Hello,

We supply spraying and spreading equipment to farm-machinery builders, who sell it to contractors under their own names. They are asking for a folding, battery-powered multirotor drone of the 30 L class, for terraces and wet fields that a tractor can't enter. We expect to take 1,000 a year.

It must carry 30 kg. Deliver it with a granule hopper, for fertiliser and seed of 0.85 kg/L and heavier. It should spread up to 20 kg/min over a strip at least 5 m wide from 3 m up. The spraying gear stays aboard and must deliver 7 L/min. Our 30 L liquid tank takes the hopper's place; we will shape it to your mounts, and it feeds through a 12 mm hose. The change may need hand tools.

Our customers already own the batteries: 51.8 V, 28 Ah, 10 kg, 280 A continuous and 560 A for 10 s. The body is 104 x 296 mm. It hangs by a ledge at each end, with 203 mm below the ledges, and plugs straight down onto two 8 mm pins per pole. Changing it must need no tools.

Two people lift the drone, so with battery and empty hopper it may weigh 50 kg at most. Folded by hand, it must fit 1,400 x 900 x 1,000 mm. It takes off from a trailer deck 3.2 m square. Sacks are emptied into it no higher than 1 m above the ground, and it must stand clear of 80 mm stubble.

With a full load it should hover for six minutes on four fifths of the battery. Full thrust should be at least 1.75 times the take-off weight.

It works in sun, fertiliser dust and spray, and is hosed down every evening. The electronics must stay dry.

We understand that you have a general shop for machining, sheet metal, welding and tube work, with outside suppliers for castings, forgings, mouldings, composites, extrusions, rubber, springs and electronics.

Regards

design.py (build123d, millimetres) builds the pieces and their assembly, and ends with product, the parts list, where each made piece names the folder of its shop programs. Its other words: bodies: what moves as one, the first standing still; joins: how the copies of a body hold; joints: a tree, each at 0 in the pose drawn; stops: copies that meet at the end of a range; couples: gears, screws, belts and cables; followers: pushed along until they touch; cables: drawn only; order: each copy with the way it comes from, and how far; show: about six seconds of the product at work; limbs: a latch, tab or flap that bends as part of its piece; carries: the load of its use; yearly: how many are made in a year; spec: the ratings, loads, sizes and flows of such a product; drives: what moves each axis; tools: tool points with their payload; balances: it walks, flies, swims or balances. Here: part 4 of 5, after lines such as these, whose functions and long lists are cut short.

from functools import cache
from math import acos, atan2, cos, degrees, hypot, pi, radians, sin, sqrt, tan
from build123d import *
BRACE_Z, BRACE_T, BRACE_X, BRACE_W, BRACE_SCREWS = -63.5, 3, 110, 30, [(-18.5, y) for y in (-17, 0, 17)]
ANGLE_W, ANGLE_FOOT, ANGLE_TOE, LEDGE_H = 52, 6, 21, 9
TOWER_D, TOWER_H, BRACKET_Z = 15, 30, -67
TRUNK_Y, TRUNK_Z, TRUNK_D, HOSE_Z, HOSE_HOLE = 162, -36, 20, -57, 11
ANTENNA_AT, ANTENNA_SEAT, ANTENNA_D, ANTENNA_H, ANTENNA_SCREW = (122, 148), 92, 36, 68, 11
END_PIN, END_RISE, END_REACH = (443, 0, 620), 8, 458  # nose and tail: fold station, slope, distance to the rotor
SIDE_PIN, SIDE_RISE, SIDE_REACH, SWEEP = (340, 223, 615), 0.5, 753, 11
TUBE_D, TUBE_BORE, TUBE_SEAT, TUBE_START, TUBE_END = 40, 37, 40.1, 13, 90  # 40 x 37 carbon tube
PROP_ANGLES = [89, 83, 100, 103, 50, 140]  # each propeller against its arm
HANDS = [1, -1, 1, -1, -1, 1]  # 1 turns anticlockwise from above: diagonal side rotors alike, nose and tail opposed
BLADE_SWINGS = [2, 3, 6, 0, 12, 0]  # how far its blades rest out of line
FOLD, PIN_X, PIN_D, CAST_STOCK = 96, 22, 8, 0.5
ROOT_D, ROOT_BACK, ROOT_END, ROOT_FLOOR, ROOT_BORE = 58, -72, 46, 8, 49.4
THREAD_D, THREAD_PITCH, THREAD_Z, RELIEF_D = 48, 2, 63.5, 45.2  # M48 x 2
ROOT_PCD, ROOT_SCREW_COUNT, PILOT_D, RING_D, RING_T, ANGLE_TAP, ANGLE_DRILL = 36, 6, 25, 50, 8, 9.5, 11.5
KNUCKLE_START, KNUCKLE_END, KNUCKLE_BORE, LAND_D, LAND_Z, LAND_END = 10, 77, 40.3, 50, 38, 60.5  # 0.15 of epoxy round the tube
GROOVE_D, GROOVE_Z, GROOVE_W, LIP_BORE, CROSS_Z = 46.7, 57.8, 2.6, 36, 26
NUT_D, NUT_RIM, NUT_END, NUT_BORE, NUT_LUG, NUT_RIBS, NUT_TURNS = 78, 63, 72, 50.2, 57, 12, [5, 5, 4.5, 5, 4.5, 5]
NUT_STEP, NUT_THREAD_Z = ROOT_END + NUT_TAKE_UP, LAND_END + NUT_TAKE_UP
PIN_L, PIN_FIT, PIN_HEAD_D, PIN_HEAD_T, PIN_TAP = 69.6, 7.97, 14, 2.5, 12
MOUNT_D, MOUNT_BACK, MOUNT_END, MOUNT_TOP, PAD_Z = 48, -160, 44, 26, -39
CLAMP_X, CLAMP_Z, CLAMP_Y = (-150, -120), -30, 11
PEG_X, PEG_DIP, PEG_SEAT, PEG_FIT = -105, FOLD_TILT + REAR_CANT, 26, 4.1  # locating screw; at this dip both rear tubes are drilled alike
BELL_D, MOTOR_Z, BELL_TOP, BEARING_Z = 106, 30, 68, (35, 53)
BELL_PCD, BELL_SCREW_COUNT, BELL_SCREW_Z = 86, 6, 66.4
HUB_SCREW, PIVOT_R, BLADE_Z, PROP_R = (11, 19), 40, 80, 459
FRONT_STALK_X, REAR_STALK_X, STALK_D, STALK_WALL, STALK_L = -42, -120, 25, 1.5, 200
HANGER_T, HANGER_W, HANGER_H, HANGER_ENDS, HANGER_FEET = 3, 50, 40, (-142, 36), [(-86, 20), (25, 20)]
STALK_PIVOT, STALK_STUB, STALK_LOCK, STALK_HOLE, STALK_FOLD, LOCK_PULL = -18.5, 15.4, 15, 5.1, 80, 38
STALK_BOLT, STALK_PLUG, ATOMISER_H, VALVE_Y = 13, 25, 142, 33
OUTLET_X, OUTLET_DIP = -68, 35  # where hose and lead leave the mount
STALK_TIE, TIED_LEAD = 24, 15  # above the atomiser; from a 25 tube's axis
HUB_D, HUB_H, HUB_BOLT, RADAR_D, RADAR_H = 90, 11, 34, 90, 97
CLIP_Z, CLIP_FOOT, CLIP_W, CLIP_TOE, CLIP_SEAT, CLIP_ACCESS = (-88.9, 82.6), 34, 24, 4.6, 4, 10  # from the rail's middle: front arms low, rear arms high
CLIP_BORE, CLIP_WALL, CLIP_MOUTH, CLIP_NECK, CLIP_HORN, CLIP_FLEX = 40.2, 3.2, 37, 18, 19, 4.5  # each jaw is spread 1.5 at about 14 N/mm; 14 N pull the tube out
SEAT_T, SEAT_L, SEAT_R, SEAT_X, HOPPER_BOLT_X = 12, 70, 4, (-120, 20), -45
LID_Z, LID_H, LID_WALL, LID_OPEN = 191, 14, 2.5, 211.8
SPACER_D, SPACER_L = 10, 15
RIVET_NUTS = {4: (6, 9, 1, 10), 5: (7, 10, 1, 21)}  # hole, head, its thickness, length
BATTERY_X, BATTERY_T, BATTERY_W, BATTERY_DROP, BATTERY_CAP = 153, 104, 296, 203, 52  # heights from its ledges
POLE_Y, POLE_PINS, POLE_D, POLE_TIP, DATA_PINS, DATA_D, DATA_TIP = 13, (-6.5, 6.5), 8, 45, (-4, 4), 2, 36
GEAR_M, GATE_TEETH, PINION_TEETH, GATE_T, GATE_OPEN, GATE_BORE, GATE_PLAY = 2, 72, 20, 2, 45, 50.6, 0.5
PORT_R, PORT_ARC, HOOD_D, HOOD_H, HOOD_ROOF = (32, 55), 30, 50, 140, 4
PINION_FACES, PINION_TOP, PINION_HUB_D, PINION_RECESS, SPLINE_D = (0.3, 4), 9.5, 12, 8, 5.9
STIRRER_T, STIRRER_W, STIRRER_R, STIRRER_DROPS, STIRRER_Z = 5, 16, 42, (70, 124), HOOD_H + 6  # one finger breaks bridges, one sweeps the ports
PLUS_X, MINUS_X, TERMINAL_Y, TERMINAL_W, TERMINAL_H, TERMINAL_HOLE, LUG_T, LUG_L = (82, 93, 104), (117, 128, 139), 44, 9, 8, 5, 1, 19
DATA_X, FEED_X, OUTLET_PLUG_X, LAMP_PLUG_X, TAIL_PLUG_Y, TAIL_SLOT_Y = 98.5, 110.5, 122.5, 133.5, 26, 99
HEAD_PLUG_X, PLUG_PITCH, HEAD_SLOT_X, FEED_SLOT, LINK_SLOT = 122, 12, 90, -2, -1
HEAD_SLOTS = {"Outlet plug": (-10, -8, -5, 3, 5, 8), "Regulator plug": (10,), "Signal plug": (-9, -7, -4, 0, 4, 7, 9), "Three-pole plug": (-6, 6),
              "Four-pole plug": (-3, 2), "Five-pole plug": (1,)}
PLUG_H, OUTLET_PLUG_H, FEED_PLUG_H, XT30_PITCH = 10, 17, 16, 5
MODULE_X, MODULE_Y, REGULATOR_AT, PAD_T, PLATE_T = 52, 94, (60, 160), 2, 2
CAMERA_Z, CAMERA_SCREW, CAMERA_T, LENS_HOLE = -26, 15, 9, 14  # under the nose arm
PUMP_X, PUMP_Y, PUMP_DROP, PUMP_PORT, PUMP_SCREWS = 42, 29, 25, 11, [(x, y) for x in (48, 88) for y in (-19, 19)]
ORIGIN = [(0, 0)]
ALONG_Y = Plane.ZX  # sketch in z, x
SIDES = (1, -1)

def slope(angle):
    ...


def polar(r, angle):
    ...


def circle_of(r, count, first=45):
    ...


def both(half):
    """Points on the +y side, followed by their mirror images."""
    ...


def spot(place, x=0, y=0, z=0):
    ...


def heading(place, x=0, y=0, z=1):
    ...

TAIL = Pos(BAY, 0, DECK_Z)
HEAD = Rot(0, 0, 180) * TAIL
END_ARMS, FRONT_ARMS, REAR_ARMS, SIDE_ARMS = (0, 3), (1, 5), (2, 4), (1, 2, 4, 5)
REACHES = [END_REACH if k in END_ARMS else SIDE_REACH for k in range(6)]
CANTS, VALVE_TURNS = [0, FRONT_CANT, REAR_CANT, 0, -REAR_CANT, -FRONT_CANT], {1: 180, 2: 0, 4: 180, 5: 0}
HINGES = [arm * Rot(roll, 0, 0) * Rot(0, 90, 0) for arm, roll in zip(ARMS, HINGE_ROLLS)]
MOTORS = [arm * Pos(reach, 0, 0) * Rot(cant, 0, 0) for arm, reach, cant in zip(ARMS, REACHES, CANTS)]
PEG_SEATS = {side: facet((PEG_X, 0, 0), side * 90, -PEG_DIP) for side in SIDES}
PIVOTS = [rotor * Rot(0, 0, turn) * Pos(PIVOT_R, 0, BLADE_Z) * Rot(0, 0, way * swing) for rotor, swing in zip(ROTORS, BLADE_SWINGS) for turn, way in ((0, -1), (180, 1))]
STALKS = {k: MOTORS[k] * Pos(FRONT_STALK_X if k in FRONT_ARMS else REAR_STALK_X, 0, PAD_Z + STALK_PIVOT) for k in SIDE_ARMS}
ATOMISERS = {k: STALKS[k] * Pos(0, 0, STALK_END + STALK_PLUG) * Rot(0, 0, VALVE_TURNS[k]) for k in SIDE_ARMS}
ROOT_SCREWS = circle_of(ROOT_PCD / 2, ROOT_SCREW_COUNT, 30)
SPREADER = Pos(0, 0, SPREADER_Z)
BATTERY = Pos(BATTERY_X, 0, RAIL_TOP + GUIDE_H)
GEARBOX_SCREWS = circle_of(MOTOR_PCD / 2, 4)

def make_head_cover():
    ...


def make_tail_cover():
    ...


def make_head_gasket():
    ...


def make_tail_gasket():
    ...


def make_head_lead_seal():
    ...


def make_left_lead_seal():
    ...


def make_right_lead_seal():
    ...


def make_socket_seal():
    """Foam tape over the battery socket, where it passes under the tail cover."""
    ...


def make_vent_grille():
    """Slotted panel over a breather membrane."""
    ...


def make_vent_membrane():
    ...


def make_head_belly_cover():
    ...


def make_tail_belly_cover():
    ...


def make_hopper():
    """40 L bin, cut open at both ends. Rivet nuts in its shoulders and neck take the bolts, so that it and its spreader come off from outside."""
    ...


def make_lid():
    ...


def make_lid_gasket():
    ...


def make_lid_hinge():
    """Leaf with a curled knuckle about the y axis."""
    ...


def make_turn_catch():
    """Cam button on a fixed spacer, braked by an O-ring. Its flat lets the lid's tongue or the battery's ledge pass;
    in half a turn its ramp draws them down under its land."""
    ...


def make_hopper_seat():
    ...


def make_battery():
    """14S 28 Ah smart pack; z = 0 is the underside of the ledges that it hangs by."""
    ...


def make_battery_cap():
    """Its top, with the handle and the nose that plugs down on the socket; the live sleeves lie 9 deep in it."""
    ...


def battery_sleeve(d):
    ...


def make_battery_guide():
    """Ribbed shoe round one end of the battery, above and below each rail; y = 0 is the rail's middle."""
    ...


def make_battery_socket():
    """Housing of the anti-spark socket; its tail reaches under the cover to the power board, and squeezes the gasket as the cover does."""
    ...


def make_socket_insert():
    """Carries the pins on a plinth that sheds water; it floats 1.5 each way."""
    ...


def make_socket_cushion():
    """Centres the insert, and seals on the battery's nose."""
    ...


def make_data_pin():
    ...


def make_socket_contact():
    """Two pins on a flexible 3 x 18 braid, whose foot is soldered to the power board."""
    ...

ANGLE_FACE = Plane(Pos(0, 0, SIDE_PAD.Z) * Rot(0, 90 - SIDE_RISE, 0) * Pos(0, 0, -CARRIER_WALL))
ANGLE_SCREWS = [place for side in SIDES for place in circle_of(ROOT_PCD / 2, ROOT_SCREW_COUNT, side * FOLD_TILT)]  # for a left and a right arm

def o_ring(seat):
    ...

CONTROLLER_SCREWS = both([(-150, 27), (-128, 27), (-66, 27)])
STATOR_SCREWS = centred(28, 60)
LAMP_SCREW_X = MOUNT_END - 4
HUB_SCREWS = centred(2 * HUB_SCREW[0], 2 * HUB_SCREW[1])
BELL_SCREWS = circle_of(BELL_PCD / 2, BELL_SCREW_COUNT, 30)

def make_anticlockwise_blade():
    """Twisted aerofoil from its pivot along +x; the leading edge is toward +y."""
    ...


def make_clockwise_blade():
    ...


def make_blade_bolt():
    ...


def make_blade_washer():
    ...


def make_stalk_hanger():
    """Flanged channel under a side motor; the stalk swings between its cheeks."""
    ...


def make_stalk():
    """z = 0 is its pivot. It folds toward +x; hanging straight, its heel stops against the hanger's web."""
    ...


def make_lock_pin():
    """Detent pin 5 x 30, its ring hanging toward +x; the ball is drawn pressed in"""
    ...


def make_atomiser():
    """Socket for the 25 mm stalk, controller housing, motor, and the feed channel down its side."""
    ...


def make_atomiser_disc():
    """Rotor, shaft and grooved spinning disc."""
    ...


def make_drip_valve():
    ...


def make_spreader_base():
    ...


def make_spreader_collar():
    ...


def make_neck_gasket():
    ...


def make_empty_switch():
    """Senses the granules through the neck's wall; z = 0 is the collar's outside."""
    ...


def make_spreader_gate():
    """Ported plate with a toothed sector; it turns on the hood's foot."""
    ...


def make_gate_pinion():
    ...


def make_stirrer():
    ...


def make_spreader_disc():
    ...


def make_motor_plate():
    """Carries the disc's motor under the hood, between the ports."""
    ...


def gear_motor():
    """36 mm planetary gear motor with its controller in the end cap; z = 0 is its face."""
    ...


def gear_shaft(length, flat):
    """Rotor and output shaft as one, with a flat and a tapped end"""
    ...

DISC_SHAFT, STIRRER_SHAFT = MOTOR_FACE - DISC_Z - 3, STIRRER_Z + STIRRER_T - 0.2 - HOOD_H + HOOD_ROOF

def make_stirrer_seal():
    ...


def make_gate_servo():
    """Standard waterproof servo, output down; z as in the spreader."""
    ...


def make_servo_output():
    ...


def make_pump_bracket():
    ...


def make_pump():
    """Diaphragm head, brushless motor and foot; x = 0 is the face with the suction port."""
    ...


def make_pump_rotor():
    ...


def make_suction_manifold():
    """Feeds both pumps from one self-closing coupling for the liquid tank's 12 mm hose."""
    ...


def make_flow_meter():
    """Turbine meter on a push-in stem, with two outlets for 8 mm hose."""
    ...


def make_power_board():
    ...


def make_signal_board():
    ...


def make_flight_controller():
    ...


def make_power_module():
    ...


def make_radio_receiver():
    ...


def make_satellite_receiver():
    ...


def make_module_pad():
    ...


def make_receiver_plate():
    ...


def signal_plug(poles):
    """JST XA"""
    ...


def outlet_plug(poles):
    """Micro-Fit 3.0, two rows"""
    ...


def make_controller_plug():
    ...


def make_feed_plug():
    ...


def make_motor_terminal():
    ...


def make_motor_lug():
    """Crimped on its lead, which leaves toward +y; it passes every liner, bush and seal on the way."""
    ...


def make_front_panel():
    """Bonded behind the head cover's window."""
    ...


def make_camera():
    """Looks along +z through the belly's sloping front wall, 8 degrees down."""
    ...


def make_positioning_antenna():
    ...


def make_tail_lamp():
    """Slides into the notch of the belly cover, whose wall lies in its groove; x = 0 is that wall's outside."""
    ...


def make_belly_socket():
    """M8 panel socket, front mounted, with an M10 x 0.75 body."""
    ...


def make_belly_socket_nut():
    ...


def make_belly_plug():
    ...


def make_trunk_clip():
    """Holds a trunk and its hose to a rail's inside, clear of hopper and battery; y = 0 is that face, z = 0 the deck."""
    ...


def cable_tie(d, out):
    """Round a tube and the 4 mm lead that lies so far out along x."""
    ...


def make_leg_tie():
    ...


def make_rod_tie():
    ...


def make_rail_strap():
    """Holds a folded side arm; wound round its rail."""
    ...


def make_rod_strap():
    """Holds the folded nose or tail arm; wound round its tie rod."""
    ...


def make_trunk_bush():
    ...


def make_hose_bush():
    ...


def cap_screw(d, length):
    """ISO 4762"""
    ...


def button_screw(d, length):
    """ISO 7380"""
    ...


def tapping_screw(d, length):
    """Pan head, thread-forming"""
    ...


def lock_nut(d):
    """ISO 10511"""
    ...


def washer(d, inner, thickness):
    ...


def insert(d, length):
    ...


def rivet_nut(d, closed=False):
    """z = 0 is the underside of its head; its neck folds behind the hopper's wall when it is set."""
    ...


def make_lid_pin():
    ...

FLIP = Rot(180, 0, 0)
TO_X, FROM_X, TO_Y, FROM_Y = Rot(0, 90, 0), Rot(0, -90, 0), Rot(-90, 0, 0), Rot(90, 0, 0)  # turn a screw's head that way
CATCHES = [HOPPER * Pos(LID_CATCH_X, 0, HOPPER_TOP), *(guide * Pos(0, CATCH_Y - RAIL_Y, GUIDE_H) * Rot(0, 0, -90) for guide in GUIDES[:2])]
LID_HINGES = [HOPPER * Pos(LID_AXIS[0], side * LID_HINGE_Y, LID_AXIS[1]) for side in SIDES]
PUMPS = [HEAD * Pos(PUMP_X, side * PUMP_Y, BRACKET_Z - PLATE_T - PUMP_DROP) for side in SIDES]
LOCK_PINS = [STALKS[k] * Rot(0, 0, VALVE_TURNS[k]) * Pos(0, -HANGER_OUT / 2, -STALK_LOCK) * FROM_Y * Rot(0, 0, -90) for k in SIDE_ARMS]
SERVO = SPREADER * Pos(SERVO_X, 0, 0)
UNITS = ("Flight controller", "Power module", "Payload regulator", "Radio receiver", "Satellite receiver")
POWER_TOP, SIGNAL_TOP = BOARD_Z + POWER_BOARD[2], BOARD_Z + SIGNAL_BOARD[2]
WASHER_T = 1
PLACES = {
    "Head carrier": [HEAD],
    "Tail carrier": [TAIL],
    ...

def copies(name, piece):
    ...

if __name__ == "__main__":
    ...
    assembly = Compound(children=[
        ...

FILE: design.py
        *copies("Hub screw", cap_screw(4, 16)),  # Hub screw
        *copies("Anticlockwise blade", make_anticlockwise_blade()),  # Anticlockwise blade
        *copies("Clockwise blade", make_clockwise_blade()),  # Clockwise blade
        *copies("Blade bolt", make_blade_bolt()),  # Blade bolt
        *copies("Blade washer", make_blade_washer()),  # Blade washer
        *copies("Stalk hanger", make_stalk_hanger()),  # Stalk hanger
        *copies("Hanger screw", cap_screw(4, 10)),  # Hanger screw
        *copies("Stalk", make_stalk()),  # Stalk
        *copies("Pivot bolt", cap_screw(5, 40)),  # Pivot bolt
        *copies("Pivot nut", lock_nut(5)),  # Pivot nut
        *copies("Lock pin", make_lock_pin()),  # Lock pin
        *copies("Stalk bolt", cap_screw(4, 40)),  # Stalk bolt
        *copies("Stalk nut", lock_nut(4)),  # Stalk nut
        *copies("Atomiser", make_atomiser()),  # Atomiser
        *copies("Atomiser disc", make_atomiser_disc()),  # Atomiser disc
        *copies("Drip valve", make_drip_valve()),  # Drip valve
        *copies("Stalk tie", cable_tie(STALK_D, TIED_LEAD)),  # Stalk tie
        *copies("Pump bracket", make_pump_bracket()),  # Pump bracket
        *copies("Bracket screw", cap_screw(4, 10)),  # Bracket screw
        *copies("Pump", make_pump()),  # Pump
        *copies("Pump rotor", make_pump_rotor()),  # Pump rotor
        *copies("Pump screw", cap_screw(4, 10)),  # Pump screw
        *copies("Suction manifold", make_suction_manifold()),  # Suction manifold
        *copies("Flow meter", make_flow_meter()),  # Flow meter
        *copies("Head cover", make_head_cover()),  # Head cover
        *copies("Tail cover", make_tail_cover()),  # Tail cover
        *copies("Head gasket", make_head_gasket()),  # Head gasket
        *copies("Tail gasket", make_tail_gasket()),  # Tail gasket
        *copies("Cover screw", tapping_screw(4.2, 13)),  # Cover screw
        *copies("Vent grille", make_vent_grille()),  # Vent grille
        *copies("Vent membrane", make_vent_membrane()),  # Vent membrane
        *copies("Head belly cover", make_head_belly_cover()),  # Head belly cover
        *copies("Tail belly cover", make_tail_belly_cover()),  # Tail belly cover
        *copies("Belly screw", cap_screw(4, 10)),  # Belly screw
        *copies("Spreader socket", make_belly_socket()),  # Spreader socket
        *copies("Spreader plug", make_belly_plug()),  # Spreader plug
        *copies("Servo socket", make_belly_socket()),  # Servo socket
        *copies("Servo plug", make_belly_plug()),  # Servo plug
        *copies("Radar socket", make_belly_socket()),  # Radar socket
        *copies("Radar plug", make_belly_plug()),  # Radar plug
        *copies("Belly socket nut", make_belly_socket_nut()),  # Belly socket nut
        *copies("Head lead seal", make_head_lead_seal()),  # Head lead seal
        *copies("Left lead seal", make_left_lead_seal()),  # Left lead seal
        *copies("Right lead seal", make_right_lead_seal()),  # Right lead seal
        *copies("Socket seal", make_socket_seal()),  # Socket seal
        *copies("Trunk clip", make_trunk_clip()),  # Trunk clip
        *copies("Leg tie", make_leg_tie()),  # Leg tie
        *copies("Rod tie", make_rod_tie()),  # Rod tie
        *copies("Rail strap", make_rail_strap()),  # Rail strap
        *copies("Rod strap", make_rod_strap()),  # Rod strap
        *copies("Trunk bush", make_trunk_bush()),  # Trunk bush
        *copies("Hose bush", make_hose_bush()),  # Hose bush
        *copies("Power board", make_power_board()),  # Power board
        *copies("Signal board", make_signal_board()),  # Signal board
        *copies("Board washer", washer(7, 3.2, 0.5)),  # Board washer
        *copies("Board screw", cap_screw(3, 10)),  # Board screw
        *copies("Battery socket", make_battery_socket()),  # Battery socket
        *copies("Socket contact", make_socket_contact()),  # Socket contact
        *copies("Socket insert", make_socket_insert()),  # Socket insert
        *copies("Socket cushion", make_socket_cushion()),  # Socket cushion
        *copies("Data pin", make_data_pin()),  # Data pin
        *copies("Socket screw", cap_screw(3, 10)),  # Socket screw
        *copies("Motor terminal", make_motor_terminal()),  # Motor terminal
        *copies("Motor lug", make_motor_lug()),  # Motor lug
        *copies("Terminal screw", button_screw(4, 8)),  # Terminal screw
        *copies("Outlet plug", outlet_plug(4)),  # Outlet plug
        *copies("Regulator plug", outlet_plug(6)),  # Regulator plug
        *copies("Signal plug", signal_plug(2)),  # Signal plug
        *copies("Three-pole plug", signal_plug(3)),  # Three-pole plug
        *copies("Four-pole plug", signal_plug(4)),  # Four-pole plug
        *copies("Five-pole plug", signal_plug(5)),  # Five-pole plug
        *copies("Feed plug", make_feed_plug()),  # Feed plug
        *copies("Controller plug", make_controller_plug()),  # Controller plug
        *copies("Module pad", make_module_pad()),  # Module pad
        *copies("Flight controller", make_flight_controller()),  # Flight controller
        *copies("Power module", make_power_module()),  # Power module
        *copies("Payload regulator", make_power_module()),  # Payload regulator
        *copies("Radio receiver", make_radio_receiver()),  # Radio receiver
        *copies("Satellite receiver", make_satellite_receiver()),  # Satellite receiver
        *copies("Receiver plate", make_receiver_plate()),  # Receiver plate
        *copies("Plate screw", cap_screw(4, 10)),  # Plate screw
        *copies("Positioning antenna", make_positioning_antenna()),  # Positioning antenna
        *copies("Antenna screw", cap_screw(3, 12)),  # Antenna screw
        *copies("Front panel", make_front_panel()),  # Front panel
        *copies("Camera", make_camera()),  # Camera
        *copies("Camera screw", button_screw(3, 8)),  # Camera screw
        *copies("Tail lamp", make_tail_lamp()),  # Tail lamp
        *copies("Battery", make_battery()),  # Battery
        *copies("Battery cap", make_battery_cap()),  # Battery cap
        *copies("Battery sleeve", battery_sleeve(POLE_D)),  # Battery sleeve
        *copies("Data sleeve", battery_sleeve(DATA_D)),  # Data sleeve
        *copies("Battery guide", make_battery_guide()),  # Battery guide
        *copies("Guide bolt", cap_screw(4, 65)),  # Guide bolt
        *copies("Guide nut", lock_nut(4)),  # Guide nut
        *copies("Turn catch", make_turn_catch()),  # Turn catch
        *copies("Catch spacer", washer(SPACER_D, 5.3, SPACER_L)),  # Catch spacer
        *copies("Catch O-ring", o_ring(SPACER_D)),  # Catch O-ring
        *copies("Catch washer", washer(15, 5.3, WASHER_T)),  # Catch washer
        *copies("Catch screw", button_screw(5, 30)),  # Catch screw
        *copies("Catch nut", lock_nut(5)),  # Catch nut
        *copies("Hopper", make_hopper()),  # Hopper
        *copies("Hopper seat", make_hopper_seat()),  # Hopper seat
        *copies("Hopper spacer", washer(SPACER_D, 5.3, SEAT_T - RIVET_NUTS[5][2])),  # Hopper spacer
        *copies("Hopper washer", washer(15, 5.3, WASHER_T)),  # Hopper washer
        *copies("Hopper bolt", cap_screw(5, 80)),  # Hopper bolt
        *copies("Hopper nut", rivet_nut(5, closed=True)),  # Hopper nut
        *copies("Lid", make_lid()),  # Lid
        *copies("Lid gasket", make_lid_gasket()),  # Lid gasket
        *copies("Lid hinge", make_lid_hinge()),  # Lid hinge
        *copies("Lid pin", make_lid_pin()),  # Lid pin
        *copies("Leaf screw", button_screw(4, 12)),  # Leaf screw
        *copies("Leaf washer", washer(12, 4.3, WASHER_T)),  # Leaf washer
        *copies("Leaf nut", lock_nut(4)),  # Leaf nut
        *copies("Collar bolt", button_screw(4, 16)),  # Collar bolt
        *copies("Collar nut", rivet_nut(4)),  # Collar nut
        *copies("Spreader collar", make_spreader_collar()),  # Spreader collar
        *copies("Collar insert", insert(4, 8)),  # Collar insert
        *copies("Neck gasket", make_neck_gasket()),  # Neck gasket
        *copies("Empty switch", make_empty_switch()),  # Empty switch
        *copies("Spreader base", make_spreader_base()),  # Spreader base
        *copies("Spreader gate", make_spreader_gate()),  # Spreader gate
        *copies("Spreader motor", gear_motor()),  # Spreader motor
        *copies("Spreader rotor", gear_shaft(DISC_SHAFT, 18)),  # Spreader rotor
        *copies("Motor plate", make_motor_plate()),  # Motor plate
        *copies("Motor plate screw", tapping_screw(2.9, 9.5)),  # Motor plate screw
        *copies("Stirrer motor", gear_motor()),  # Stirrer motor
        *copies("Stirrer seal", make_stirrer_seal()),  # Stirrer seal
        *copies("Stirrer shaft", gear_shaft(STIRRER_SHAFT, STIRRER_T - 0.2)),  # Stirrer shaft
        *copies("Base screw", cap_screw(4, 16)),  # Base screw
        *copies("Gear motor screw", cap_screw(3, 10)),  # Gear motor screw
        *copies("Stirrer", make_stirrer()),  # Stirrer
        *copies("Stirrer washer", washer(12, 4.3, WASHER_T)),  # Stirrer washer
        *copies("Stirrer screw", cap_screw(4, 10)),  # Stirrer screw
        *copies("Spreader disc", make_spreader_disc()),  # Spreader disc
        *copies("Disc screw", cap_screw(4, 10)),  # Disc screw
        *copies("Gate servo", make_gate_servo()),  # Gate servo
        *copies("Servo output", make_servo_output()),  # Servo output
        *copies("Gate pinion", make_gate_pinion()),  # Gate pinion
        *copies("Pinion washer", washer(7, 3.2, 0.5)),  # Pinion washer
        *copies("Pinion screw", cap_screw(3, 10)),  # Pinion screw
        *copies("Servo screw", tapping_screw(2.9, 9.5)),  # Servo screw
    ])


# ---------------------------------------------------------------- pieces

def made(name, material, finish, **more):
    return {name: {"folder": name.lower().replace(" ", "_"), "material": material, "finish": finish, **more}}


def bought(name, unit, material, finish, grams, **more):
    return {name: {"bought": unit, "material": material, "finish": finish, "grams": grams, **more}}


def standard(size, *roles):
    return {role: {"bought": size, "finish": "brass" if size.startswith("INSERT") else "stainless steel"} for role in roles}


def threads(d, places, z0, z1, male=False, on=Plane.XY):
    pitch = {3: 0.5, 4: 0.7, 5: 0.8, 6: 1, 8: 1, 10: 0.75, THREAD_D: THREAD_PITCH}[d]
    return [{"male": male, "d": d, "pitch": pitch, "from": list(spot(on.location, x, y, z0)), "to": list(spot(on.location, x, y, z1))} for x, y in places]


def connector(load, coding, volts):
    return {**bought(f"{load} socket", f"sealed M8 panel socket to IEC 61076-2-104, {coding}, {volts} V 3 A", "brass, nickel plated", "nickel", 6,
                     threads=threads(10, ORIGIN, -12, 0, True) + threads(8, ORIGIN, 3, -4)),
            **bought(f"{load} plug", f"sealed M8 cable plug to IEC 61076-2-104, {coding}, {volts} V 3 A", "PA6", BLACK, 6, threads=threads(8, ORIGIN, 3, -3.5, True))}


TEAL, BLACK, SATIN, GRAPHITE = "#0a9fc6 plastic", "#1b1b1e plastic", "#202025 paint", "#3d3e46 paint"
DRIVE = "propulsion unit for 40 mm tube: brushless outrunner motor 9620, 100 KV, 52 V 2000 W (4500 W peak), two 6001 bearings, 150 A controller, LED, IPX6"
PROPELLER = "folding propeller 36 x 19 in with hub"
ATOMISER = "centrifugal atomiser, brushless motor 52 V 60 W, 16000 rpm, with controller and drip valve, IP55"
PUMP = "diaphragm pump with brushless motor 52 V 60 W and controller, 4 L/min, 10 bar"
DISC_MOTOR = "brushless planetary gear motor 36 mm, 52 V 60 W, 5.2:1, 1000 rpm, with controller"
STIRRER_MOTOR = "brushless planetary gear motor 36 mm, 52 V 12 W, 100:1, 53 rpm, with controller that limits it to 2.5 N m"
GATE_SERVO = "hobby servo standard 60 g, digital, waterproof, 180 deg, 2 N m"
PACK = "lithium polymer battery 14S 51.8 V 28 Ah, 280 A (560 A for 10 s), with BMS protection and CAN port, fuse, thermistor and power switch"
INLET = "floating anti-spark socket 60 V 300 A (600 A for 10 s), two 8 mm pins a pole and two data pins, for board mounting"
SPACER = "aluminium round spacer M5 x {}, plain, outside 10"
LATCHED = "JST XA connector pair, latched, {} poles, 3 A"
CARBON_TUBE = "carbon fibre tube 40 x 37 with an insulating glass outer ply, cut to {} and drilled, cut edges sealed"

PIECES = {
    **made("Head carrier", "PA6-GF30", BLACK),
    **made("Tail carrier", "PA6-GF30", BLACK),
    **made("Side rail", "aluminium 6063-T6", SATIN),
    **made("Upper rail sleeve", "aluminium 6061-T6", "black anodised aluminium"),
    **made("Lower rail sleeve", "aluminium 6061-T6", "aluminium"),
    **made("Head cover", "ASA", TEAL),
    **made("Tail cover", "ASA", TEAL),
    **made("Head belly cover", "ASA", BLACK),
    **made("Tail belly cover", "ASA", BLACK),
    **made("Head gasket", "foam", "black rubber"),
    **made("Tail gasket", "foam", "black rubber"),
    **made("Head lead seal", "rubber EPDM", "black rubber"),
    **made("Left lead seal", "rubber EPDM", "black rubber"),
    **made("Right lead seal", "rubber EPDM", "black rubber"),
    **made("Vent grille", "ASA", "#565c6c plastic"),
    **made("Skid", "aluminium 6061-T6", SATIN),
    **made("Leg socket A", "aluminium 6063-T6", SATIN),
    **made("Leg socket B", "aluminium 6063-T6", SATIN),
    **made("Leg clamp", "aluminium 6063-T6", SATIN),
    **made("Tie rod", "aluminium 6061-T4", SATIN),
    **made("Tie hub shell", "PA6-GF30", BLACK),
    **made("Hinge root", "aluminium A380", GRAPHITE),
    **made("Hinge knuckle", "aluminium A380", GRAPHITE, threads=threads(THREAD_D, ORIGIN, THREAD_Z, KNUCKLE_END, True)),
    **made("Fold nut", "PA6-GF30", TEAL, threads=threads(THREAD_D, ORIGIN, NUT_THREAD_Z, NUT_END)),
    **made("Backing ring", "aluminium 6061-T6", "aluminium", threads=threads(5, ROOT_SCREWS, 0, -RING_T)),
    **made("Backing angle", "aluminium 6061-T6", "aluminium",
           threads=threads(5, ANGLE_SCREWS, 0, -ANGLE_TAP, on=ANGLE_FACE) + threads(5, BRACE_SCREWS, BRACE_Z, BRACE_Z + ANGLE_FOOT)),
    **made("Cross brace", "aluminium 6061-T6", "aluminium"),
    **made("Hinge pin", "stainless steel 420", "stainless steel", threads=threads(5, ORIGIN, PIN_L, PIN_L - PIN_TAP)),
    **made("Clip post", "aluminium 5052-H32", "aluminium"),
    **made("Arm clip", "acetal (POM)", "#3a3a42 plastic"),
    **made("Stalk", "aluminium 6063-T6", SATIN),
    **made("Stalk hanger", "aluminium 6061-T6", SATIN),
    **made("Hopper", "HDPE", "#e9e7ee plastic"),
    **made("Hopper seat", "rubber EPDM", "black rubber"),
    **made("Lid", "ASA", "#9d9aa9 plastic"),
    **made("Lid gasket", "foam", "black rubber"),
    **made("Lid hinge", "stainless steel 304", "stainless steel"),
    **made("Turn catch", "PA6-GF30", "#3a3a42 plastic"),
    **made("Battery guide", "PA6-GF30", BLACK),
    **made("Spreader collar", "PA6-GF30", BLACK),
    **made("Spreader base", "PA6-GF30", BLACK),
    **made("Neck gasket", "foam", "black rubber"),
    **made("Motor plate", "stainless steel 304", "stainless steel"),
    **made("Spreader disc", "PA6-GF30", "#2a2b33 plastic"),
    **made("Spreader gate", "stainless spring steel 301", "stainless steel"),
    **made("Stirrer", "stainless steel 304", "stainless steel"),
    **made("Gate pinion", "stainless steel 420", "stainless steel"),
    **made("Pump bracket", "aluminium 5052-H32", "aluminium"),
    **made("Receiver plate", "aluminium 5052-H32", "aluminium"),
    **made("Front panel", "aluminium 5052-H32", SATIN),
    **made("Power board", "FR4", "green plastic"),
    **made("Signal board", "FR4", "green plastic"),
    **bought("End arm tube", CARBON_TUBE.format(END_REACH - TUBE_END - TUBE_START), "carbon fibre", "#34343d plastic", 100),
    **bought("Left arm tube", CARBON_TUBE.format(SIDE_REACH - TUBE_END - TUBE_START) + ", left", "carbon fibre", "#34343d plastic", 183),
    **bought("Right arm tube", CARBON_TUBE.format(SIDE_REACH - TUBE_END - TUBE_START) + ", right", "carbon fibre", "#34343d plastic", 183),
    **bought("Rear arm tube", CARBON_TUBE.format(SIDE_REACH - TUBE_END - TUBE_START), "carbon fibre", "#34343d plastic", 183),
    **bought("Hinge bush", "flanged composite bush 8 x 10 x 9.5, flange 15", "mild steel strip with sintered bronze and PTFE lining", "tin-plated steel", 2.8),
    **bought("Motor mount", DRIVE, "aluminium", SATIN, 370, threads=threads(5, [(CLAMP_Z, x) for x in CLAMP_X], -1, -CLAMP_Y, on=ALONG_Y)
             + threads(4, both(HANGER_FEET), PAD_Z, PAD_Z + 10) + threads(3, CONTROLLER_SCREWS, MOUNT_TOP, MOUNT_TOP - 10)
             + [threads(4, ORIGIN, PEG_SEAT, TUBE_SEAT / 2, on=seat)[0] for seat in PEG_SEATS.values()]),
    **bought("Motor controller", DRIVE, "aluminium", SATIN, 210),
    **bought("Motor stator", DRIVE, "aluminium and electrical steel", SATIN, 360, threads=threads(4, STATOR_SCREWS, MOTOR_Z, MOTOR_Z + 8)),
    **bought("Motor winding", DRIVE, "copper", "copper", 160),
    **bought("Motor bell", DRIVE, "aluminium, steel and magnets", "#26282f paint", 328, threads=threads(4, HUB_SCREWS, BELL_TOP, 58) + threads(3, BELL_SCREWS, BELL_SCREW_Z, 63.3)),
    **bought("Bell screw", DRIVE, "stainless steel", "stainless steel", 0.4, threads=threads(3, ORIGIN, 0, -4, True)),
    **bought("Bearing inner ring", DRIVE, "stainless steel", "stainless steel", 7),
    **bought("Bearing outer ring", DRIVE, "stainless steel", "stainless steel", 14),
    **bought("Arm lamp", DRIVE, "PC", "white plastic", 15,
             threads=[threads(3, [(LAMP_SCREW_X - MOUNT_END, 0)], side * TUBE_BORE / 2, side * 10, on=ALONG_Y)[0] for side in SIDES]),
    **bought("Propeller hub", PROPELLER, "aluminium", GRAPHITE, 75, threads=threads(6, circle_of(PIVOT_R, 2, 0), BLADE_Z - 5, BELL_TOP)),
    **bought("Anticlockwise blade", PROPELLER, "carbon-filled nylon", "#535c6d plastic", 92),
    **bought("Clockwise blade", PROPELLER, "carbon-filled nylon", "#535c6d plastic", 92),
    **bought("Blade bolt", PROPELLER, "stainless steel", "stainless steel", 10, threads=threads(6, ORIGIN, -5, -11.5, True)),
    **bought("Blade washer", PROPELLER, "PTFE", "grey plastic", 1),
    **bought("Atomiser", ATOMISER, "aluminium", SATIN, 265),
    **bought("Atomiser disc", ATOMISER, "PA6", "#3a3a42 plastic", 75),
    **bought("Drip valve", ATOMISER, "acetal", "white plastic", 19),
    **bought("Pump", PUMP, "PA6", BLACK, 250, threads=threads(4, PUMP_SCREWS, PUMP_DROP, PUMP_DROP - 10)),
    **bought("Pump rotor", PUMP, "stainless steel", "stainless steel", 90),
    **bought("Suction manifold", "push-in manifold with two 12 mm stems and a self-closing coupling", "acetal", BLACK, 30),
    **bought("Flow meter", "turbine flow meter 5 V, 0.3 to 6 L/min, push-in stem, two 8 mm outlets", "acetal", BLACK, 35),
    **bought("Spreader motor", DISC_MOTOR, "stainless steel", "stainless steel", 220, threads=threads(3, GEARBOX_SCREWS, 0, -10)),
    **bought("Spreader rotor", DISC_MOTOR, "stainless steel", "stainless steel", 80, threads=threads(4, ORIGIN, DISC_SHAFT, DISC_SHAFT - 10)),
    **bought("Stirrer motor", STIRRER_MOTOR, "stainless steel", "stainless steel", 230, threads=threads(3, GEARBOX_SCREWS, 0, -10)),
    **bought("Stirrer shaft", STIRRER_MOTOR, "stainless steel", "stainless steel", 60, threads=threads(4, ORIGIN, STIRRER_SHAFT, STIRRER_SHAFT - 10)),
    **bought("Stirrer seal", "rotary shaft seal 8 x 16 x 5, type A, nbr", "rubber", "black rubber", 2),
    **bought("Empty switch", "capacitive level sensor 5 V 10 mA, 12 nose, open collector, IP67", "ABS", BLACK, 6),
    **bought("Gate servo", GATE_SERVO, "PA6", BLACK, 56),
    **bought("Servo output", GATE_SERVO, "stainless steel", "stainless steel", 4, threads=threads(3, ORIGIN, PINION_FACES[1] + 0.2, 15)),
    **bought("Battery", PACK, "PC case, lithium polymer cells", "#3b3b3b plastic", 9550),
    **bought("Battery cap", PACK, "PC", "#7d7a88 plastic", 428),
    **bought("Battery sleeve", PACK, "copper, gold plated", "brass", 4.8),
    **bought("Data sleeve", PACK, "copper, gold plated", "brass", 1.4),
    **bought("Battery socket", INLET, "PA6", BLACK, 50),
    **bought("Socket insert", INLET, "PA6", BLACK, 20),
    **bought("Socket cushion", INLET, "silicone", "black rubber", 4),
    **bought("Data pin", INLET, "copper, gold plated", "brass", 0.7),
    **bought("Socket contact", INLET, "copper, gold plated", "brass", 65),
    **bought("Feed plug", "XT30 connector pair, upright, 15 A", "PA6", "yellow plastic", 2),
    **bought("Motor terminal", "solder-in screw terminal M4, 9 x 9, 120 A", "brass, tinned", "nickel", 5, threads=threads(4, ORIGIN, TERMINAL_H, 0.3)),
    **bought("Motor lug", "ring cable lug M4 for 6 mm2, DIN 46234, sleeved", "copper, tinned", "nickel", 1.5),
    **bought("Outlet plug", "Micro-Fit 3.0 connector pair, latched, 2 x 2 poles, 5 A", "PA6", BLACK, 2),
    **bought("Regulator plug", "Micro-Fit 3.0 connector pair, latched, 2 x 3 poles, 5 A", "PA6", BLACK, 3),
    **bought("Signal plug", LATCHED.format(2), "PA6", "white plastic", 1),
    **bought("Three-pole plug", LATCHED.format(3), "PA6", "white plastic", 1),
    **bought("Four-pole plug", LATCHED.format(4), "PA6", "white plastic", 1),
    **bought("Five-pole plug", LATCHED.format(5), "PA6", "white plastic", 1),
    **bought("Controller plug", "shrouded connector pair, latched, 2 x 11 poles, 1.27 mm", "PA6", BLACK, 1),
    **bought("Flight controller", "flight controller 5 V 3 W with two inertial sensors, barometer, two CAN ports and a free motor mix", "aluminium", SATIN, 90),
    **bought("Power module", "power module 60 V in, 12 V 1 A and 5 V 3 A out", "aluminium", SATIN, 60),
    **bought("Payload regulator", "step-down regulator 60 V in, 12 V 2 A and 5 V 8 A out, each short-circuit proof", "aluminium", SATIN, 60),
    **bought("Radio receiver", "2.4 GHz control and video link, 12 V 4 W", "aluminium", GRAPHITE, 55),
    **bought("Satellite receiver", "two-antenna RTK satellite receiver 5 V 2 W", "ABS", "white plastic", 55),
    **bought("Module pad", "adhesive foam pad 36 x 46 x 2", "foam", "grey rubber", 1),
    **bought("Positioning antenna", "helical GNSS antenna, 36 x 68", "ASA", BLACK, 30, threads=threads(3, circle_of(ANTENNA_SCREW, 2, 0), 0, 12)),
    **bought("Whip antenna", "2.4 GHz whip antenna, 200 long, with saddle for 40 mm tube", "ASA", BLACK, 20),
    **bought("Radar", "24 GHz terrain and obstacle radar, 12 V 8 W, IP67", "PC", BLACK, 380, threads=threads(4, circle_of(HUB_BOLT, 4, 0), 0, -12)),
    **bought("Camera", "camera 1280 x 720, 120 deg, 12 V 2 W, IP67", "aluminium", SATIN, 18, threads=threads(3, both([(0, CAMERA_SCREW)]), 0, -7)),
    **bought("Tail lamp", "status LED module 5 V 1 W", "PC", "white plastic", 18),
    **bought("Vent membrane", "adhesive ePTFE breather membrane 62 x 30", "fabric", "#30323a plastic", 0.3),
    **connector("Spreader", "A, 3 pins", 60),
    **connector("Servo", "A, 4 pins", 30),
    **connector("Radar", "B, 5 pins", 30),
    **bought("Belly socket nut", "panel nut M10 x 0.75, 12 across flats", "brass, nickel plated", "nickel", 1, threads=threads(10, ORIGIN, 0, 2.5)),
    **bought("Socket seal", "adhesive EPDM foam tape 9 x 2", "foam", "black rubber", 0.3),
    **bought("Trunk clip", "adhesive twin cable clip, 15 and 8 mm", "PA6", BLACK, 3),
    **bought("Leg tie", "cable tie 3.6 x 140, black nylon, 180 N", "PA6", BLACK, 0.7, flexible=True),
    **bought("Stalk tie", "cable tie 3.6 x 140, natural nylon, 180 N", "PA6", "#c9c9cf plastic", 0.7, flexible=True),
    **bought("Rod tie", "cable tie 3.6 x 100, black nylon, 180 N", "PA6", BLACK, 0.5, flexible=True),
    **bought("Rail strap", "hook-and-loop strap 20 x 500 with sewn eye, black", "fabric", BLACK, 5, flexible=True),
    **bought("Rod strap", "hook-and-loop strap 20 x 600 with sewn eye, black", "fabric", BLACK, 6, flexible=True),
    **bought("Lock pin", "ball detent pin 5 x 30 with pull ring, stainless", "stainless steel 304", "stainless steel", 7.9),
    **bought("Lid pin", "grooved pin 4 x 32, ISO 8740", "stainless steel", "stainless steel", 3.1),
    **bought("Catch spacer", SPACER.format(SPACER_L), "aluminium", "aluminium", 2.3),
    **bought("Hopper spacer", SPACER.format(SEAT_T - RIVET_NUTS[5][2]), "aluminium", "aluminium", 1.7),
    **bought("Hopper nut", "blind rivet nut M5, flat head, closed end, stainless", "stainless steel", "stainless steel", 3.8, threads=threads(5, ORIGIN, -4.5, -19.5)),
    **bought("Collar nut", "blind rivet nut M4, flat head, stainless", "stainless steel", "stainless steel", 1.6, threads=threads(4, ORIGIN, -4.7, -10)),
    **bought("Trunk bush", "EPDM cable bush, 15.5 bore, for a 20 hole in a 4 wall", "rubber EPDM", "black rubber", 2),
    **bought("Hose bush", "EPDM cable bush, 8.4 bore, for an 11 hole in a 4 wall", "rubber EPDM", "black rubber", 1),
    **bought("Leg bung", "ribbed bung for 25 x 1.5 tube", "LDPE", BLACK, 2),
    **bought("Cable liner", "nylon snap bush for a 25 hole, 20 grip", "PA6", BLACK, 2, flexible=True),
    **bought("Stirrer washer", "large washer M4, ISO 7093", "stainless steel", "stainless steel", 0.8),
    **bought("Leaf washer", "large washer M4, ISO 7093", "stainless steel", "stainless steel", 0.8),
    **bought("Catch washer", "large washer M5, ISO 7093", "stainless steel", "stainless steel", 1.2),
    **bought("Hopper washer", "large washer M5, ISO 7093", "stainless steel", "stainless steel", 1.2),
    **bought("Rail washer", "large washer M5, ISO 7093", "stainless steel", "stainless steel", 1.2),
    **bought("Root limiter", "knurled compression limiter for M5, 8 x 4", "stainless steel", "stainless steel", 0.9),
    "Nut O-ring": {"bought": "ORING 46x2"},
    "Catch O-ring": {"bought": "ORING 10x2"},
    # Screws without a lock nut are set in medium thread locker.
    **standard("ISO4762 M5x20", "Root screw", "Mount screw", "Tie bolt"),
    **standard("ISO4762 M5x40", "Leg bolt", "Pivot bolt"),
    **standard("ISO4762 M5x80", "Hopper bolt"),
    **standard("ISO7380 M5x40", "Long rail bolt"),
    **standard("ISO7380 M5x35", "Rail bolt"),
    **standard("ISO7380 M5x30", "Catch screw"),
    **standard("ISO7380 M5x16", "Clip screw"),
    **standard("ISO7380 M5x10", "Pin screw", "Brace screw"),
    **standard("ISO10642 M5x60", "Arm screw"),
    **standard("ISO4762 M4x65", "Guide bolt"),
    **standard("ISO4762 M4x40", "Stalk bolt"),
    **standard("ISO4762 M4x30", "Radar screw"),
    **standard("ISO4762 M4x16", "Hub screw", "Base screw"),
    **standard("ISO4762 M4x10", "Bracket screw", "Pump screw", "Belly screw", "Plate screw", "Stirrer screw", "Stator screw", "Hanger screw", "Disc screw"),
    **standard("ISO7380 M4x16", "Collar bolt"),
    **standard("ISO7380 M4x12", "Leaf screw"),
    **standard("ISO7380 M4x8", "Terminal screw", "Locating screw"),
    **standard("ISO4762 M3x12", "Antenna screw"),
    **standard("ISO4762 M3x10", "Board screw", "Socket screw", "Gear motor screw", "Pinion screw", "Controller screw"),
    **standard("ISO7380 M3x12", "Lamp screw"),
    **standard("ISO7380 M3x8", "Camera screw"),
    **standard("TAPPING 4.2x13", "Cover screw"),
    **standard("TAPPING 2.9x9.5", "Servo screw", "Motor plate screw"),
    **standard("ISO10511 M5", "Rail nut", "Leg nut", "Tie nut", "Arm screw nut", "Clip nut", "Catch nut", "Pivot nut"),
    **standard("ISO10511 M4", "Stalk nut", "Guide nut", "Leaf nut"),
    **standard("ISO2338 4x8", "Root dowel"),
    **standard("ISO7089 M3", "Board washer", "Pinion washer"),
    **standard("INSERT M5x8", "Wing insert"),
    **standard("INSERT M4x8", "Large insert", "Collar insert"),
    **standard("INSERT M3x6", "Small insert"),
}


# ---------------------------------------------------------------- bodies, joins and joints

def named(*pieces):
    """All copies of these pieces."""
    return [f"{piece}-{n + 1}" for piece in pieces for n in range(len(PLACES[piece]))]


def share(k, sets, *pieces):
    """The copies that belong to set k of so many equal sets."""
    return [copy for piece in pieces for n, copy in enumerate(named(piece)) if n * sets // len(PLACES[piece]) == k]


def digits(vector, places=2):
    return [round(v, places) + 0.0 for v in vector]


def joint(name, on, place, kind="hinge", **more):
    """About or along the place's z axis; the body that it moves has the joint's name."""
    return {"name": name, "type": kind, "on": on, "moves": name, "at": digits(place.position, 3), "axis": digits(heading(place), 6), **more}


TUBES = ["End arm tube-1", "Left arm tube-1", "Rear arm tube-1", "End arm tube-2", "Rear arm tube-2", "Right arm tube-1"]
BLADES = [share(HANDS[:k].count(hand), 3, "Anticlockwise blade" if hand > 0 else "Clockwise blade") for k, hand in enumerate(HANDS)]
DRIVE_FIXED = ("Motor mount", "Motor controller", "Motor stator", "Motor winding", "Bearing outer ring", "Arm lamp")
DRIVE_MOVING = ("Motor bell", "Bell screw", "Bearing inner ring")
DRIVE_SCREWS = ("Locating screw", "Stator screw", "Controller screw", "Lamp screw", "Mount screw")
HUB_PARTS = ("Propeller hub", "Blade bolt", "Blade washer")
PACK_PARTS = ("Battery", "Battery cap", "Battery sleeve", "Data sleeve")
INLET_PARTS = ("Battery socket", "Socket contact", "Socket insert", "Socket cushion", "Data pin")
RAIL_SLEEVES = ("Upper rail sleeve", "Lower rail sleeve")
MODULES = named(*UNITS)

HEAD_PLUGS, TAIL_PLUGS = ([copy for kind in (*HEAD_SLOTS, "Feed plug", "Controller plug") for copy, place in zip(named(kind), PLACES[kind]) if end * place.position.X > 0]
                          for end in (-1, 1))
CATCH_PARTS = ("Catch spacer", "Turn catch", "Catch O-ring", "Catch washer", "Catch nut")
CATCH_NAMES = ["lid catch", "battery catch 1", "battery catch 2"]


def blades_at(k, angle):
    """Both blades so far toward each other from the straight line."""
    return {f"blade {k + 1}{letter}": side * (angle + BLADE_SWINGS[k]) for letter, side in zip("ab", SIDES)}


def stowed(k):
    """Nut backed off, stalk folded, and both blades laid back along the arm."""
    n, away = k + 1, (0, 0, -11, 0, 11, 0)[k]
    stalk = {f"stalk {n}": STALK_FOLD} if k in SIDE_ARMS else {}
    return {f"nut {n}": 360 * NUT_TURNS[k], f"rotor {n}": 90 + away - PROP_ANGLES[k], **blades_at(k, 88), **stalk}


FOLDS_FIRST = {front: stowed(rear) | {f"arm {rear + 1}": FOLD} for rear, front in zip(REAR_ARMS, FRONT_ARMS)}
FOLDS_FIRST |= {rear: stowed(front) for rear, front in zip(REAR_ARMS, FRONT_ARMS)}
BODIES = {"frame": ["Head carrier-1"]}
JOINTS, JOINS, DRIVES, STOPS = [], [], [], []
for k in range(6):
    n = k + 1
    BODIES[f"arm {n}"] = [TUBES[k], *share(k, 6, "Hinge knuckle", "Hinge bush", "Nut O-ring", "Arm screw", "Arm screw nut", *DRIVE_SCREWS, *DRIVE_FIXED)]
    BODIES[f"nut {n}"] = [f"Fold nut-{n}"]
    BODIES[f"rotor {n}"] = share(k, 6, *DRIVE_MOVING, *HUB_PARTS, "Hub screw")
    JOINTS += [joint(f"arm {n}", "frame", HINGES[k] * Pos(PIN_X, 0, 0) * TO_Y, range=[0, FOLD], after=stowed(k) | FOLDS_FIRST.get(k, {}),
                     holds_by=[f"Fold nut-{n}", f"Hinge root-{n}"]),
               joint(f"nut {n}", f"arm {n}", HINGES[k], "screw", pitch=THREAD_PITCH, range=[0, 360 * (KNUCKLE_END + 0.5 - NUT_THREAD_Z) / THREAD_PITCH], comes_out=True,
                     holds_by=[f"Nut O-ring-{n}", f"Fold nut-{n}"]),
               joint(f"rotor {n}", f"arm {n}", MOTORS[k] * Pos(0, 0, BEARING_Z[0]))]
    for j, letter in enumerate("ab"):
        BODIES[f"blade {n}{letter}"] = [BLADES[k][j]]
        JOINTS.append(joint(f"blade {n}{letter}", f"rotor {n}", PIVOTS[2 * k + j], range=[SIDES[j] * BLADE_SWINGS[k] + end for end in (-90, 90)],
                            holds_by=[f"Blade washer-{4 * k + 2 * j + 1}", BLADES[k][j]]))
    JOINS += [[TUBES[k], f"Hinge knuckle-{n}", "glue"], [f"Motor mount-{n}", TUBES[k], "clamp"], *([bush, f"Hinge knuckle-{n}", "press"] for bush in share(k, 6, "Hinge bush"))]
    JOINS += [[f"Cable liner-{n}", f"Hinge root-{n}", "snap"], [f"Root dowel-{n}", f"Hinge root-{n}", "press"]]
    JOINS += [[ring, f"{seat}-{n}", "press"] for piece, seat in (("Bearing outer ring", "Motor stator"), ("Bearing inner ring", "Motor bell")) for ring in share(k, 6, piece)]
    STOPS += [{"joint": f"arm {n}", "at": at, "between": [f"Hinge knuckle-{n}", f"Hinge root-{n}"]} for at in (0, FOLD)]
    DRIVES.append({"joint": f"rotor {n}", "by": [f"Motor stator-{n}", f"Motor bell-{n}"], "rated": 5.7, "peak": 10, "speed": 24000})
for j, k in enumerate(SIDE_ARMS):
    n = k + 1
    BODIES[f"arm {n}"] += share(j, 4, "Stalk hanger", "Hanger screw", "Pivot bolt", "Pivot nut")
    BODIES[f"stalk {n}"] = share(j, 4, "Stalk", "Stalk bolt", "Stalk nut", "Stalk tie", "Atomiser", "Drip valve")
    BODIES[f"lock pin {n}"] = [f"Lock pin-{j + 1}"]
    BODIES[f"atomiser {n}"] = [f"Atomiser disc-{j + 1}"]
    JOINTS += [joint(f"stalk {n}", f"arm {n}", STALKS[k] * (FROM_Y if k in FRONT_ARMS else TO_Y), range=[0, STALK_FOLD], after={f"lock pin {n}": LOCK_PULL},
                     holds_by=[f"Lock pin-{j + 1}", f"Stalk hanger-{j + 1}"]),
               joint(f"lock pin {n}", f"stalk {n}", LOCK_PINS[j], "slide", range=[0, LOCK_PULL], comes_out=True, holds_by="hand"),  # its own ball holds it
               joint(f"atomiser {n}", f"stalk {n}", ATOMISERS[k] * Pos(0, 0, -ATOMISER_H))]
    JOINS.append([f"Stalk tie-{j + 1}", f"Stalk-{j + 1}", "tie"])
    STOPS.append({"joint": f"stalk {n}", "at": 0, "between": [f"Stalk-{j + 1}", f"Stalk hanger-{j + 1}"]})
    DRIVES.append({"joint": f"atomiser {n}", "by": [f"Atomiser-{j + 1}", f"Atomiser disc-{j + 1}"], "rated": 0.03, "peak": 0.08, "speed": 96000})
for j, k in enumerate(FRONT_ARMS):
    BODIES[f"arm {k + 1}"].append(f"Whip antenna-{j + 1}")
    JOINS.append([f"Whip antenna-{j + 1}", TUBES[k], "glue"])
for n, pump in enumerate(PUMPS, 1):
    BODIES[f"pump {n}"] = [f"Pump rotor-{n}"]
    JOINTS.append(joint(f"pump {n}", "frame", pump * Pos(42, 0, 0) * TO_X))
    JOINS += [[f"Flow meter-{n}", f"Pump-{n}", "press"], ["Suction manifold-1", f"Pump-{n}", "press"]]  # push-in collets with O-rings
    DRIVES.append({"joint": f"pump {n}", "by": [f"Pump-{n}", f"Pump rotor-{n}"], "rated": 0.15, "peak": 0.35, "speed": 19000})
for n, (name, catch) in enumerate(zip(CATCH_NAMES, CATCHES), 1):
    BODIES[name] = [f"Turn catch-{n}"]
    JOINTS.append(joint(name, "frame", catch, holds_by=[f"Catch O-ring-{n}", f"Turn catch-{n}"]))
BODIES |= {
    "lid": named("Lid", "Lid gasket", "Lid pin"),
    "battery": named(*PACK_PARTS),
    "spreader disc": named("Spreader rotor", "Spreader disc", "Disc screw"),
    "stirrer": named("Stirrer shaft", "Stirrer", "Stirrer washer", "Stirrer screw"),
    "gate": named("Spreader gate"),
    "gate servo": named("Servo output", "Gate pinion", "Pinion washer", "Pinion screw"),
}
JAWS, JAW_FOLLOWERS = [], []
for clip, place, k in zip(named("Arm clip"), PLACES["Arm clip"], (1, 2, 5, 4)):
    for letter, side in zip("ab", SIDES):
        near, far = sorted((side * (CLIP_NECK / 2 + 0.1), side * 30))
        JAWS.append({"name": f"jaw {k + 1}{letter}", "of": clip, "box": [[near, -30, -CLIP_W], [far, 30, CLIP_W]],
                     "at": digits(spot(place, side * (CLIP_NECK / 2 + 0.1), -19.7)), "axis": digits(heading(place, z=-side), 6), "range": [0, CLIP_FLEX]})
        JAW_FOLLOWERS.append({"joint": JAWS[-1]["name"], "between": [JAWS[-1]["name"], TUBES[k]], "toward": -1})
SERVO_TRAVEL = GATE_OPEN * GATE_TEETH / PINION_TEETH
JOINTS += [
    joint("lid", "frame", LID_HINGES[0] * TO_Y, range=[0, LID_OPEN], after={"lid catch": 180}, holds_by="hand"),
    joint("battery", "frame", BATTERY, "slide", range=[0, BATTERY_DROP + 20], after={name: 180 for name in CATCH_NAMES[1:]}, comes_out=True, holds_by="hand"),
    joint("spreader disc", "frame", SPREADER),
    joint("stirrer", "frame", SPREADER * Pos(0, 0, HOOD_H)),
    joint("gate", "frame", SPREADER, range=[0, GATE_OPEN]),
    joint("gate servo", "frame", SERVO * FLIP, range=[0, SERVO_TRAVEL]),
]
DRIVES += [
    {"joint": "spreader disc", "by": named("Spreader motor", "Spreader rotor"), "rated": 0.47, "peak": 1, "speed": 6000},
    {"joint": "stirrer", "by": named("Stirrer motor", "Stirrer shaft"), "rated": 1.2, "peak": 2.5, "speed": 320},
    {"joint": "gate servo", "by": named("Gate servo", "Servo output"), "rated": 0.7, "peak": 2, "speed": 330},
]
STOPS += [
    {"joint": "lid", "at": LID_OPEN, "between": ["Lid-1", "Vent grille-3"]},
    {"joint": "battery", "at": 0, "between": ["Battery-1", "Battery guide-1"]},
]
JOINS += [
    *([copy, "Head carrier-1" if place.position.X < 0 else "Tail carrier-1", "press"]  # the inserts are knurled and heat-set
      for piece in ("Large insert", "Small insert", "Wing insert", "Root limiter", *RAIL_SLEEVES) for copy, place in zip(named(piece), PLACES[piece])),
    *([f"Leg clamp-{n + 1}", f"Skid-{n // 2 + 1}", "clamp"] for n in range(4)),
    *([f"Leg bung-{n + 1}", f"Skid-{n // 2 + 1}", "press"] for n in range(4)),
    *([f"Hopper seat-{n + 1}", f"Side rail-{n // 2 + 1}", "glue"] for n in range(4)),
    *([f"Hopper spacer-{n}", f"Side rail-{3 - n}", "glue"] for n in (1, 2)),
    *([nut, "Hopper-1", "crimp"] for nut in named("Hopper nut", "Collar nut")),
    *([bush, "Spreader collar-1", "press"] for bush in named("Collar insert")),
    *([f"Trunk clip-{n + 1}", f"Side rail-{n // 2 + 1}", "glue"] for n in range(4)),
    *([tie, tube, "tie"] for piece, tube in (("Leg tie", "Skid-1"), ("Rod tie", "Tie rod-1")) for tie in named(piece)),
    *([f"Rail strap-{n + 1}", f"Side rail-{n // 2 + 1}", "tie"] for n in range(4)),
    *([f"Rod strap-{n}", f"Tie rod-{n + 2}", "tie"] for n in (1, 2)),
    *([f"Vent grille-{n + 1}", "Head cover-1" if n < 2 else "Tail cover-1", "glue"] for n in range(4)),
    *([f"Vent membrane-{n + 1}", f"Vent grille-{n + 1}", "glue"] for n in range(4)),
    *([f"Module pad-{n + 1}", on, "glue"] for n, unit in enumerate(MODULES) for on in (unit, "Head carrier-1" if n < 4 else "Receiver plate-1")),
    *([copy, "Power board-1", "solder"] for copy in [*TAIL_PLUGS, *named("Motor terminal", "Socket contact")]),
    *([copy, "Signal board-1", "solder"] for copy in HEAD_PLUGS),
    *([pin, "Lid-1", "press"] for pin in named("Lid pin")),
    *([pin, "Socket insert-1", "press"] for pin in named("Data pin")),
    ["Head gasket-1", "Head carrier-1", "glue"],
    ["Tail gasket-1", "Tail carrier-1", "glue"],
    ["Head lead seal-1", "Head carrier-1", "glue"],
    ["Left lead seal-1", "Tail carrier-1", "glue"],
    ["Right lead seal-1", "Tail carrier-1", "glue"],
    ["Socket seal-1", "Battery socket-1", "glue"],
    ["Lid gasket-1", "Lid-1", "glue"],
    ["Neck gasket-1", "Spreader collar-1", "glue"],
    ["Empty switch-1", "Spreader collar-1", "glue"],
    ["Stirrer seal-1", "Spreader base-1", "press"],
    ["Front panel-1", "Head cover-1", "glue"],
]


# ---------------------------------------------------------------- cables and hoses

POWER_D, CORD_D, SIGNAL_D, HOSE_D, BEND_RATIO = 5, 4, 3, 8, 3.15
POLES = (("red rubber", 1), ("black rubber", -1))
SIGNAL_LANE, ATOMISER_LANE, COAX_LANE, HOSE_LANE = (-7.5, -4.4), (6.5, 5), (-6.5, 5), (0, 6.8)  # places in a hinge's bore


def cable(d, finish, *runs):
    """From runs of (body, corner points), with every corner rounded."""
    way = [(body, point) for body, points in runs for point in points]
    sides = [(b - a).normalized() for (_, a), (_, b) in zip(way, way[1:])]
    through = [(*way[0], sides[0])]
    for (body, corner), before, after in zip(way[1:], sides, sides[1:]):
        reach = BEND_RATIO * d * slope(before.get_angle(after) / 2)
        through += [(body, corner - before * reach, before), (body, corner + after * reach, after)] if reach > 2 else [(body, corner, (before + after).normalized())]
    through.append((*way[-1], sides[-1]))
    return {"d": d, "finish": finish, "through": [[body, digits(point), digits(along, 4)] for body, point, along in through]}


def run(place, *points, body="frame"):
    return body, [spot(place, *point) for point in points]


def through_arm(k, lane, start=-100, end=None):
    """From inside the carrier, through the fold and along the tube."""
    end = end or REACHES[k] - 190
    return [run(HINGES[k], (*lane, start), (*lane, ROOT_BACK + ROOT_FLOOR)),
            run(HINGES[k], (*lane, CROSS_Z + 6), (*lane, end - 40), (*lane, end), body=f"arm {k + 1}")]


def to_controller(k, lane, y, start=-100):
    return [*through_arm(k, lane, start), run(MOTORS[k], (-110, y, 11), (-76, y, 11), body=f"arm {k + 1}")]


def out_of_mount(k, y):
    """Through a port in the mount's side, and down past the stalk's pivot; y as the atomiser sees it."""
    y *= cos(radians(VALVE_TURNS[k]))
    return run(MOTORS[k], (-104, 0, 0), (OUTLET_X, 0, 0), (OUTLET_X, y, -abs(y) * slope(OUTLET_DIP)), (OUTLET_X, y, -62), body=f"arm {k + 1}")


def to_atomiser(k):
    return [*through_arm(k, ATOMISER_LANE), out_of_mount(k, -30),
            run(ATOMISERS[k], (0, -TIED_LEAD, 100), (0, -TIED_LEAD, STALK_TIE - 5), (0, -24, -2), (0, -24, -24), body=f"stalk {k + 1}")]


def to_valve(k, start):
    return [*through_arm(k, HOSE_LANE, start), out_of_mount(k, VALVE_Y), run(ATOMISERS[k], (0, VALVE_Y, 58), (0, VALVE_Y, 42), body=f"stalk {k + 1}")]


def trunk(side, lane):
    """From tail to head along the inside of a rail, in one of five lanes round a sixth."""
    y, z = polar(5 * (lane < 5), 72 * lane)
    return [run(TAIL, (24, side * (TRUNK_Y + y), TRUNK_Z + z)), run(HEAD, (24, -side * (TRUNK_Y + y), TRUNK_Z + z))]


def from_terminal(slot, side, pole, depth):
    x, z = (PLUS_X if pole > 0 else MINUS_X)[slot], POWER_TOP + TERMINAL_H + 3
    return run(TAIL, (x, side * (TERMINAL_Y + LUG_L), z), (x, side * TAIL_SLOT_Y, z), (x, side * TAIL_SLOT_Y, depth))


def from_tail_plug(x, side, depth=-39):
    top = POWER_TOP + (OUTLET_PLUG_H if x == OUTLET_PLUG_X else PLUG_H)
    return run(TAIL, (x, side * TAIL_PLUG_Y, top), (x, side * TAIL_PLUG_Y, top + 13), (x, side * TAIL_SLOT_Y, top + 13), (x, side * TAIL_SLOT_Y, depth))


def plug_top(slot):
    return SIGNAL_TOP + (FEED_PLUG_H if slot == FEED_SLOT else OUTLET_PLUG_H if slot in HEAD_SLOTS["Outlet plug"] + HEAD_SLOTS["Regulator plug"] else PLUG_H)


def from_head_plug(slot, depth=-39, way=None):
    """Down through the seal beside its plug, or over the other leads to a way of its own."""
    y, top = slot * PLUG_PITCH, plug_top(slot)
    arch = 46 if way else top + 16
    return run(HEAD, (HEAD_PLUG_X, y, top), (HEAD_PLUG_X, y, arch), (HEAD_SLOT_X, way or y, arch), (HEAD_SLOT_X, way or y, depth))


def to_module(slot, x, y):
    return run(HEAD, (HEAD_PLUG_X, slot * PLUG_PITCH, plug_top(slot)), (HEAD_PLUG_X, slot * PLUG_PITCH, 39), (x, y, 39), (x, y, PAD_T + 18))


def aft(side, lane):
    return [backward(part) for part in reversed(trunk(side, lane))]


def backward(one_run):
    return one_run[0], one_run[1][::-1]


PUMP_Z = BRACKET_Z - PLATE_T - PUMP_DROP
CABLES = []
for finish, pole in POLES:  # motor supply, 6 mm2
    lane, y = (2.8 * pole, -7), 8 * pole
    for side, rear, front in ((-1, 2, 1), (1, 4, 5)):
        CABLES += [cable(POWER_D, finish, from_terminal(1, side, pole, -39), *to_controller(rear, lane, y)),
                   cable(POWER_D, finish, from_terminal(0, side, pole, -38 + 3 * pole), run(TAIL, (52, side * 99, -38 + 3 * pole)), *trunk(side, 1 + (pole > 0)),
                         run(HEAD, (50, -side * 80, -34 + 3 * pole)), *to_controller(front, lane, y, -146))]
    CABLES += [cable(POWER_D, finish, from_terminal(2, 1, pole, -52 + 3 * pole), run(TAIL, (104 + 3 * pole, 60, -55 + 3 * pole)), *to_controller(3, lane, y, -128)),
               cable(POWER_D, finish, from_terminal(2, -1, pole, -56 + 3 * pole), run(TAIL, (48, -92, -56 + 3 * pole)), *trunk(-1, 3 + (pole > 0)),
                     run(HEAD, (48, 4 * pole - 7, -50)), *to_controller(0, lane, y, -110))]
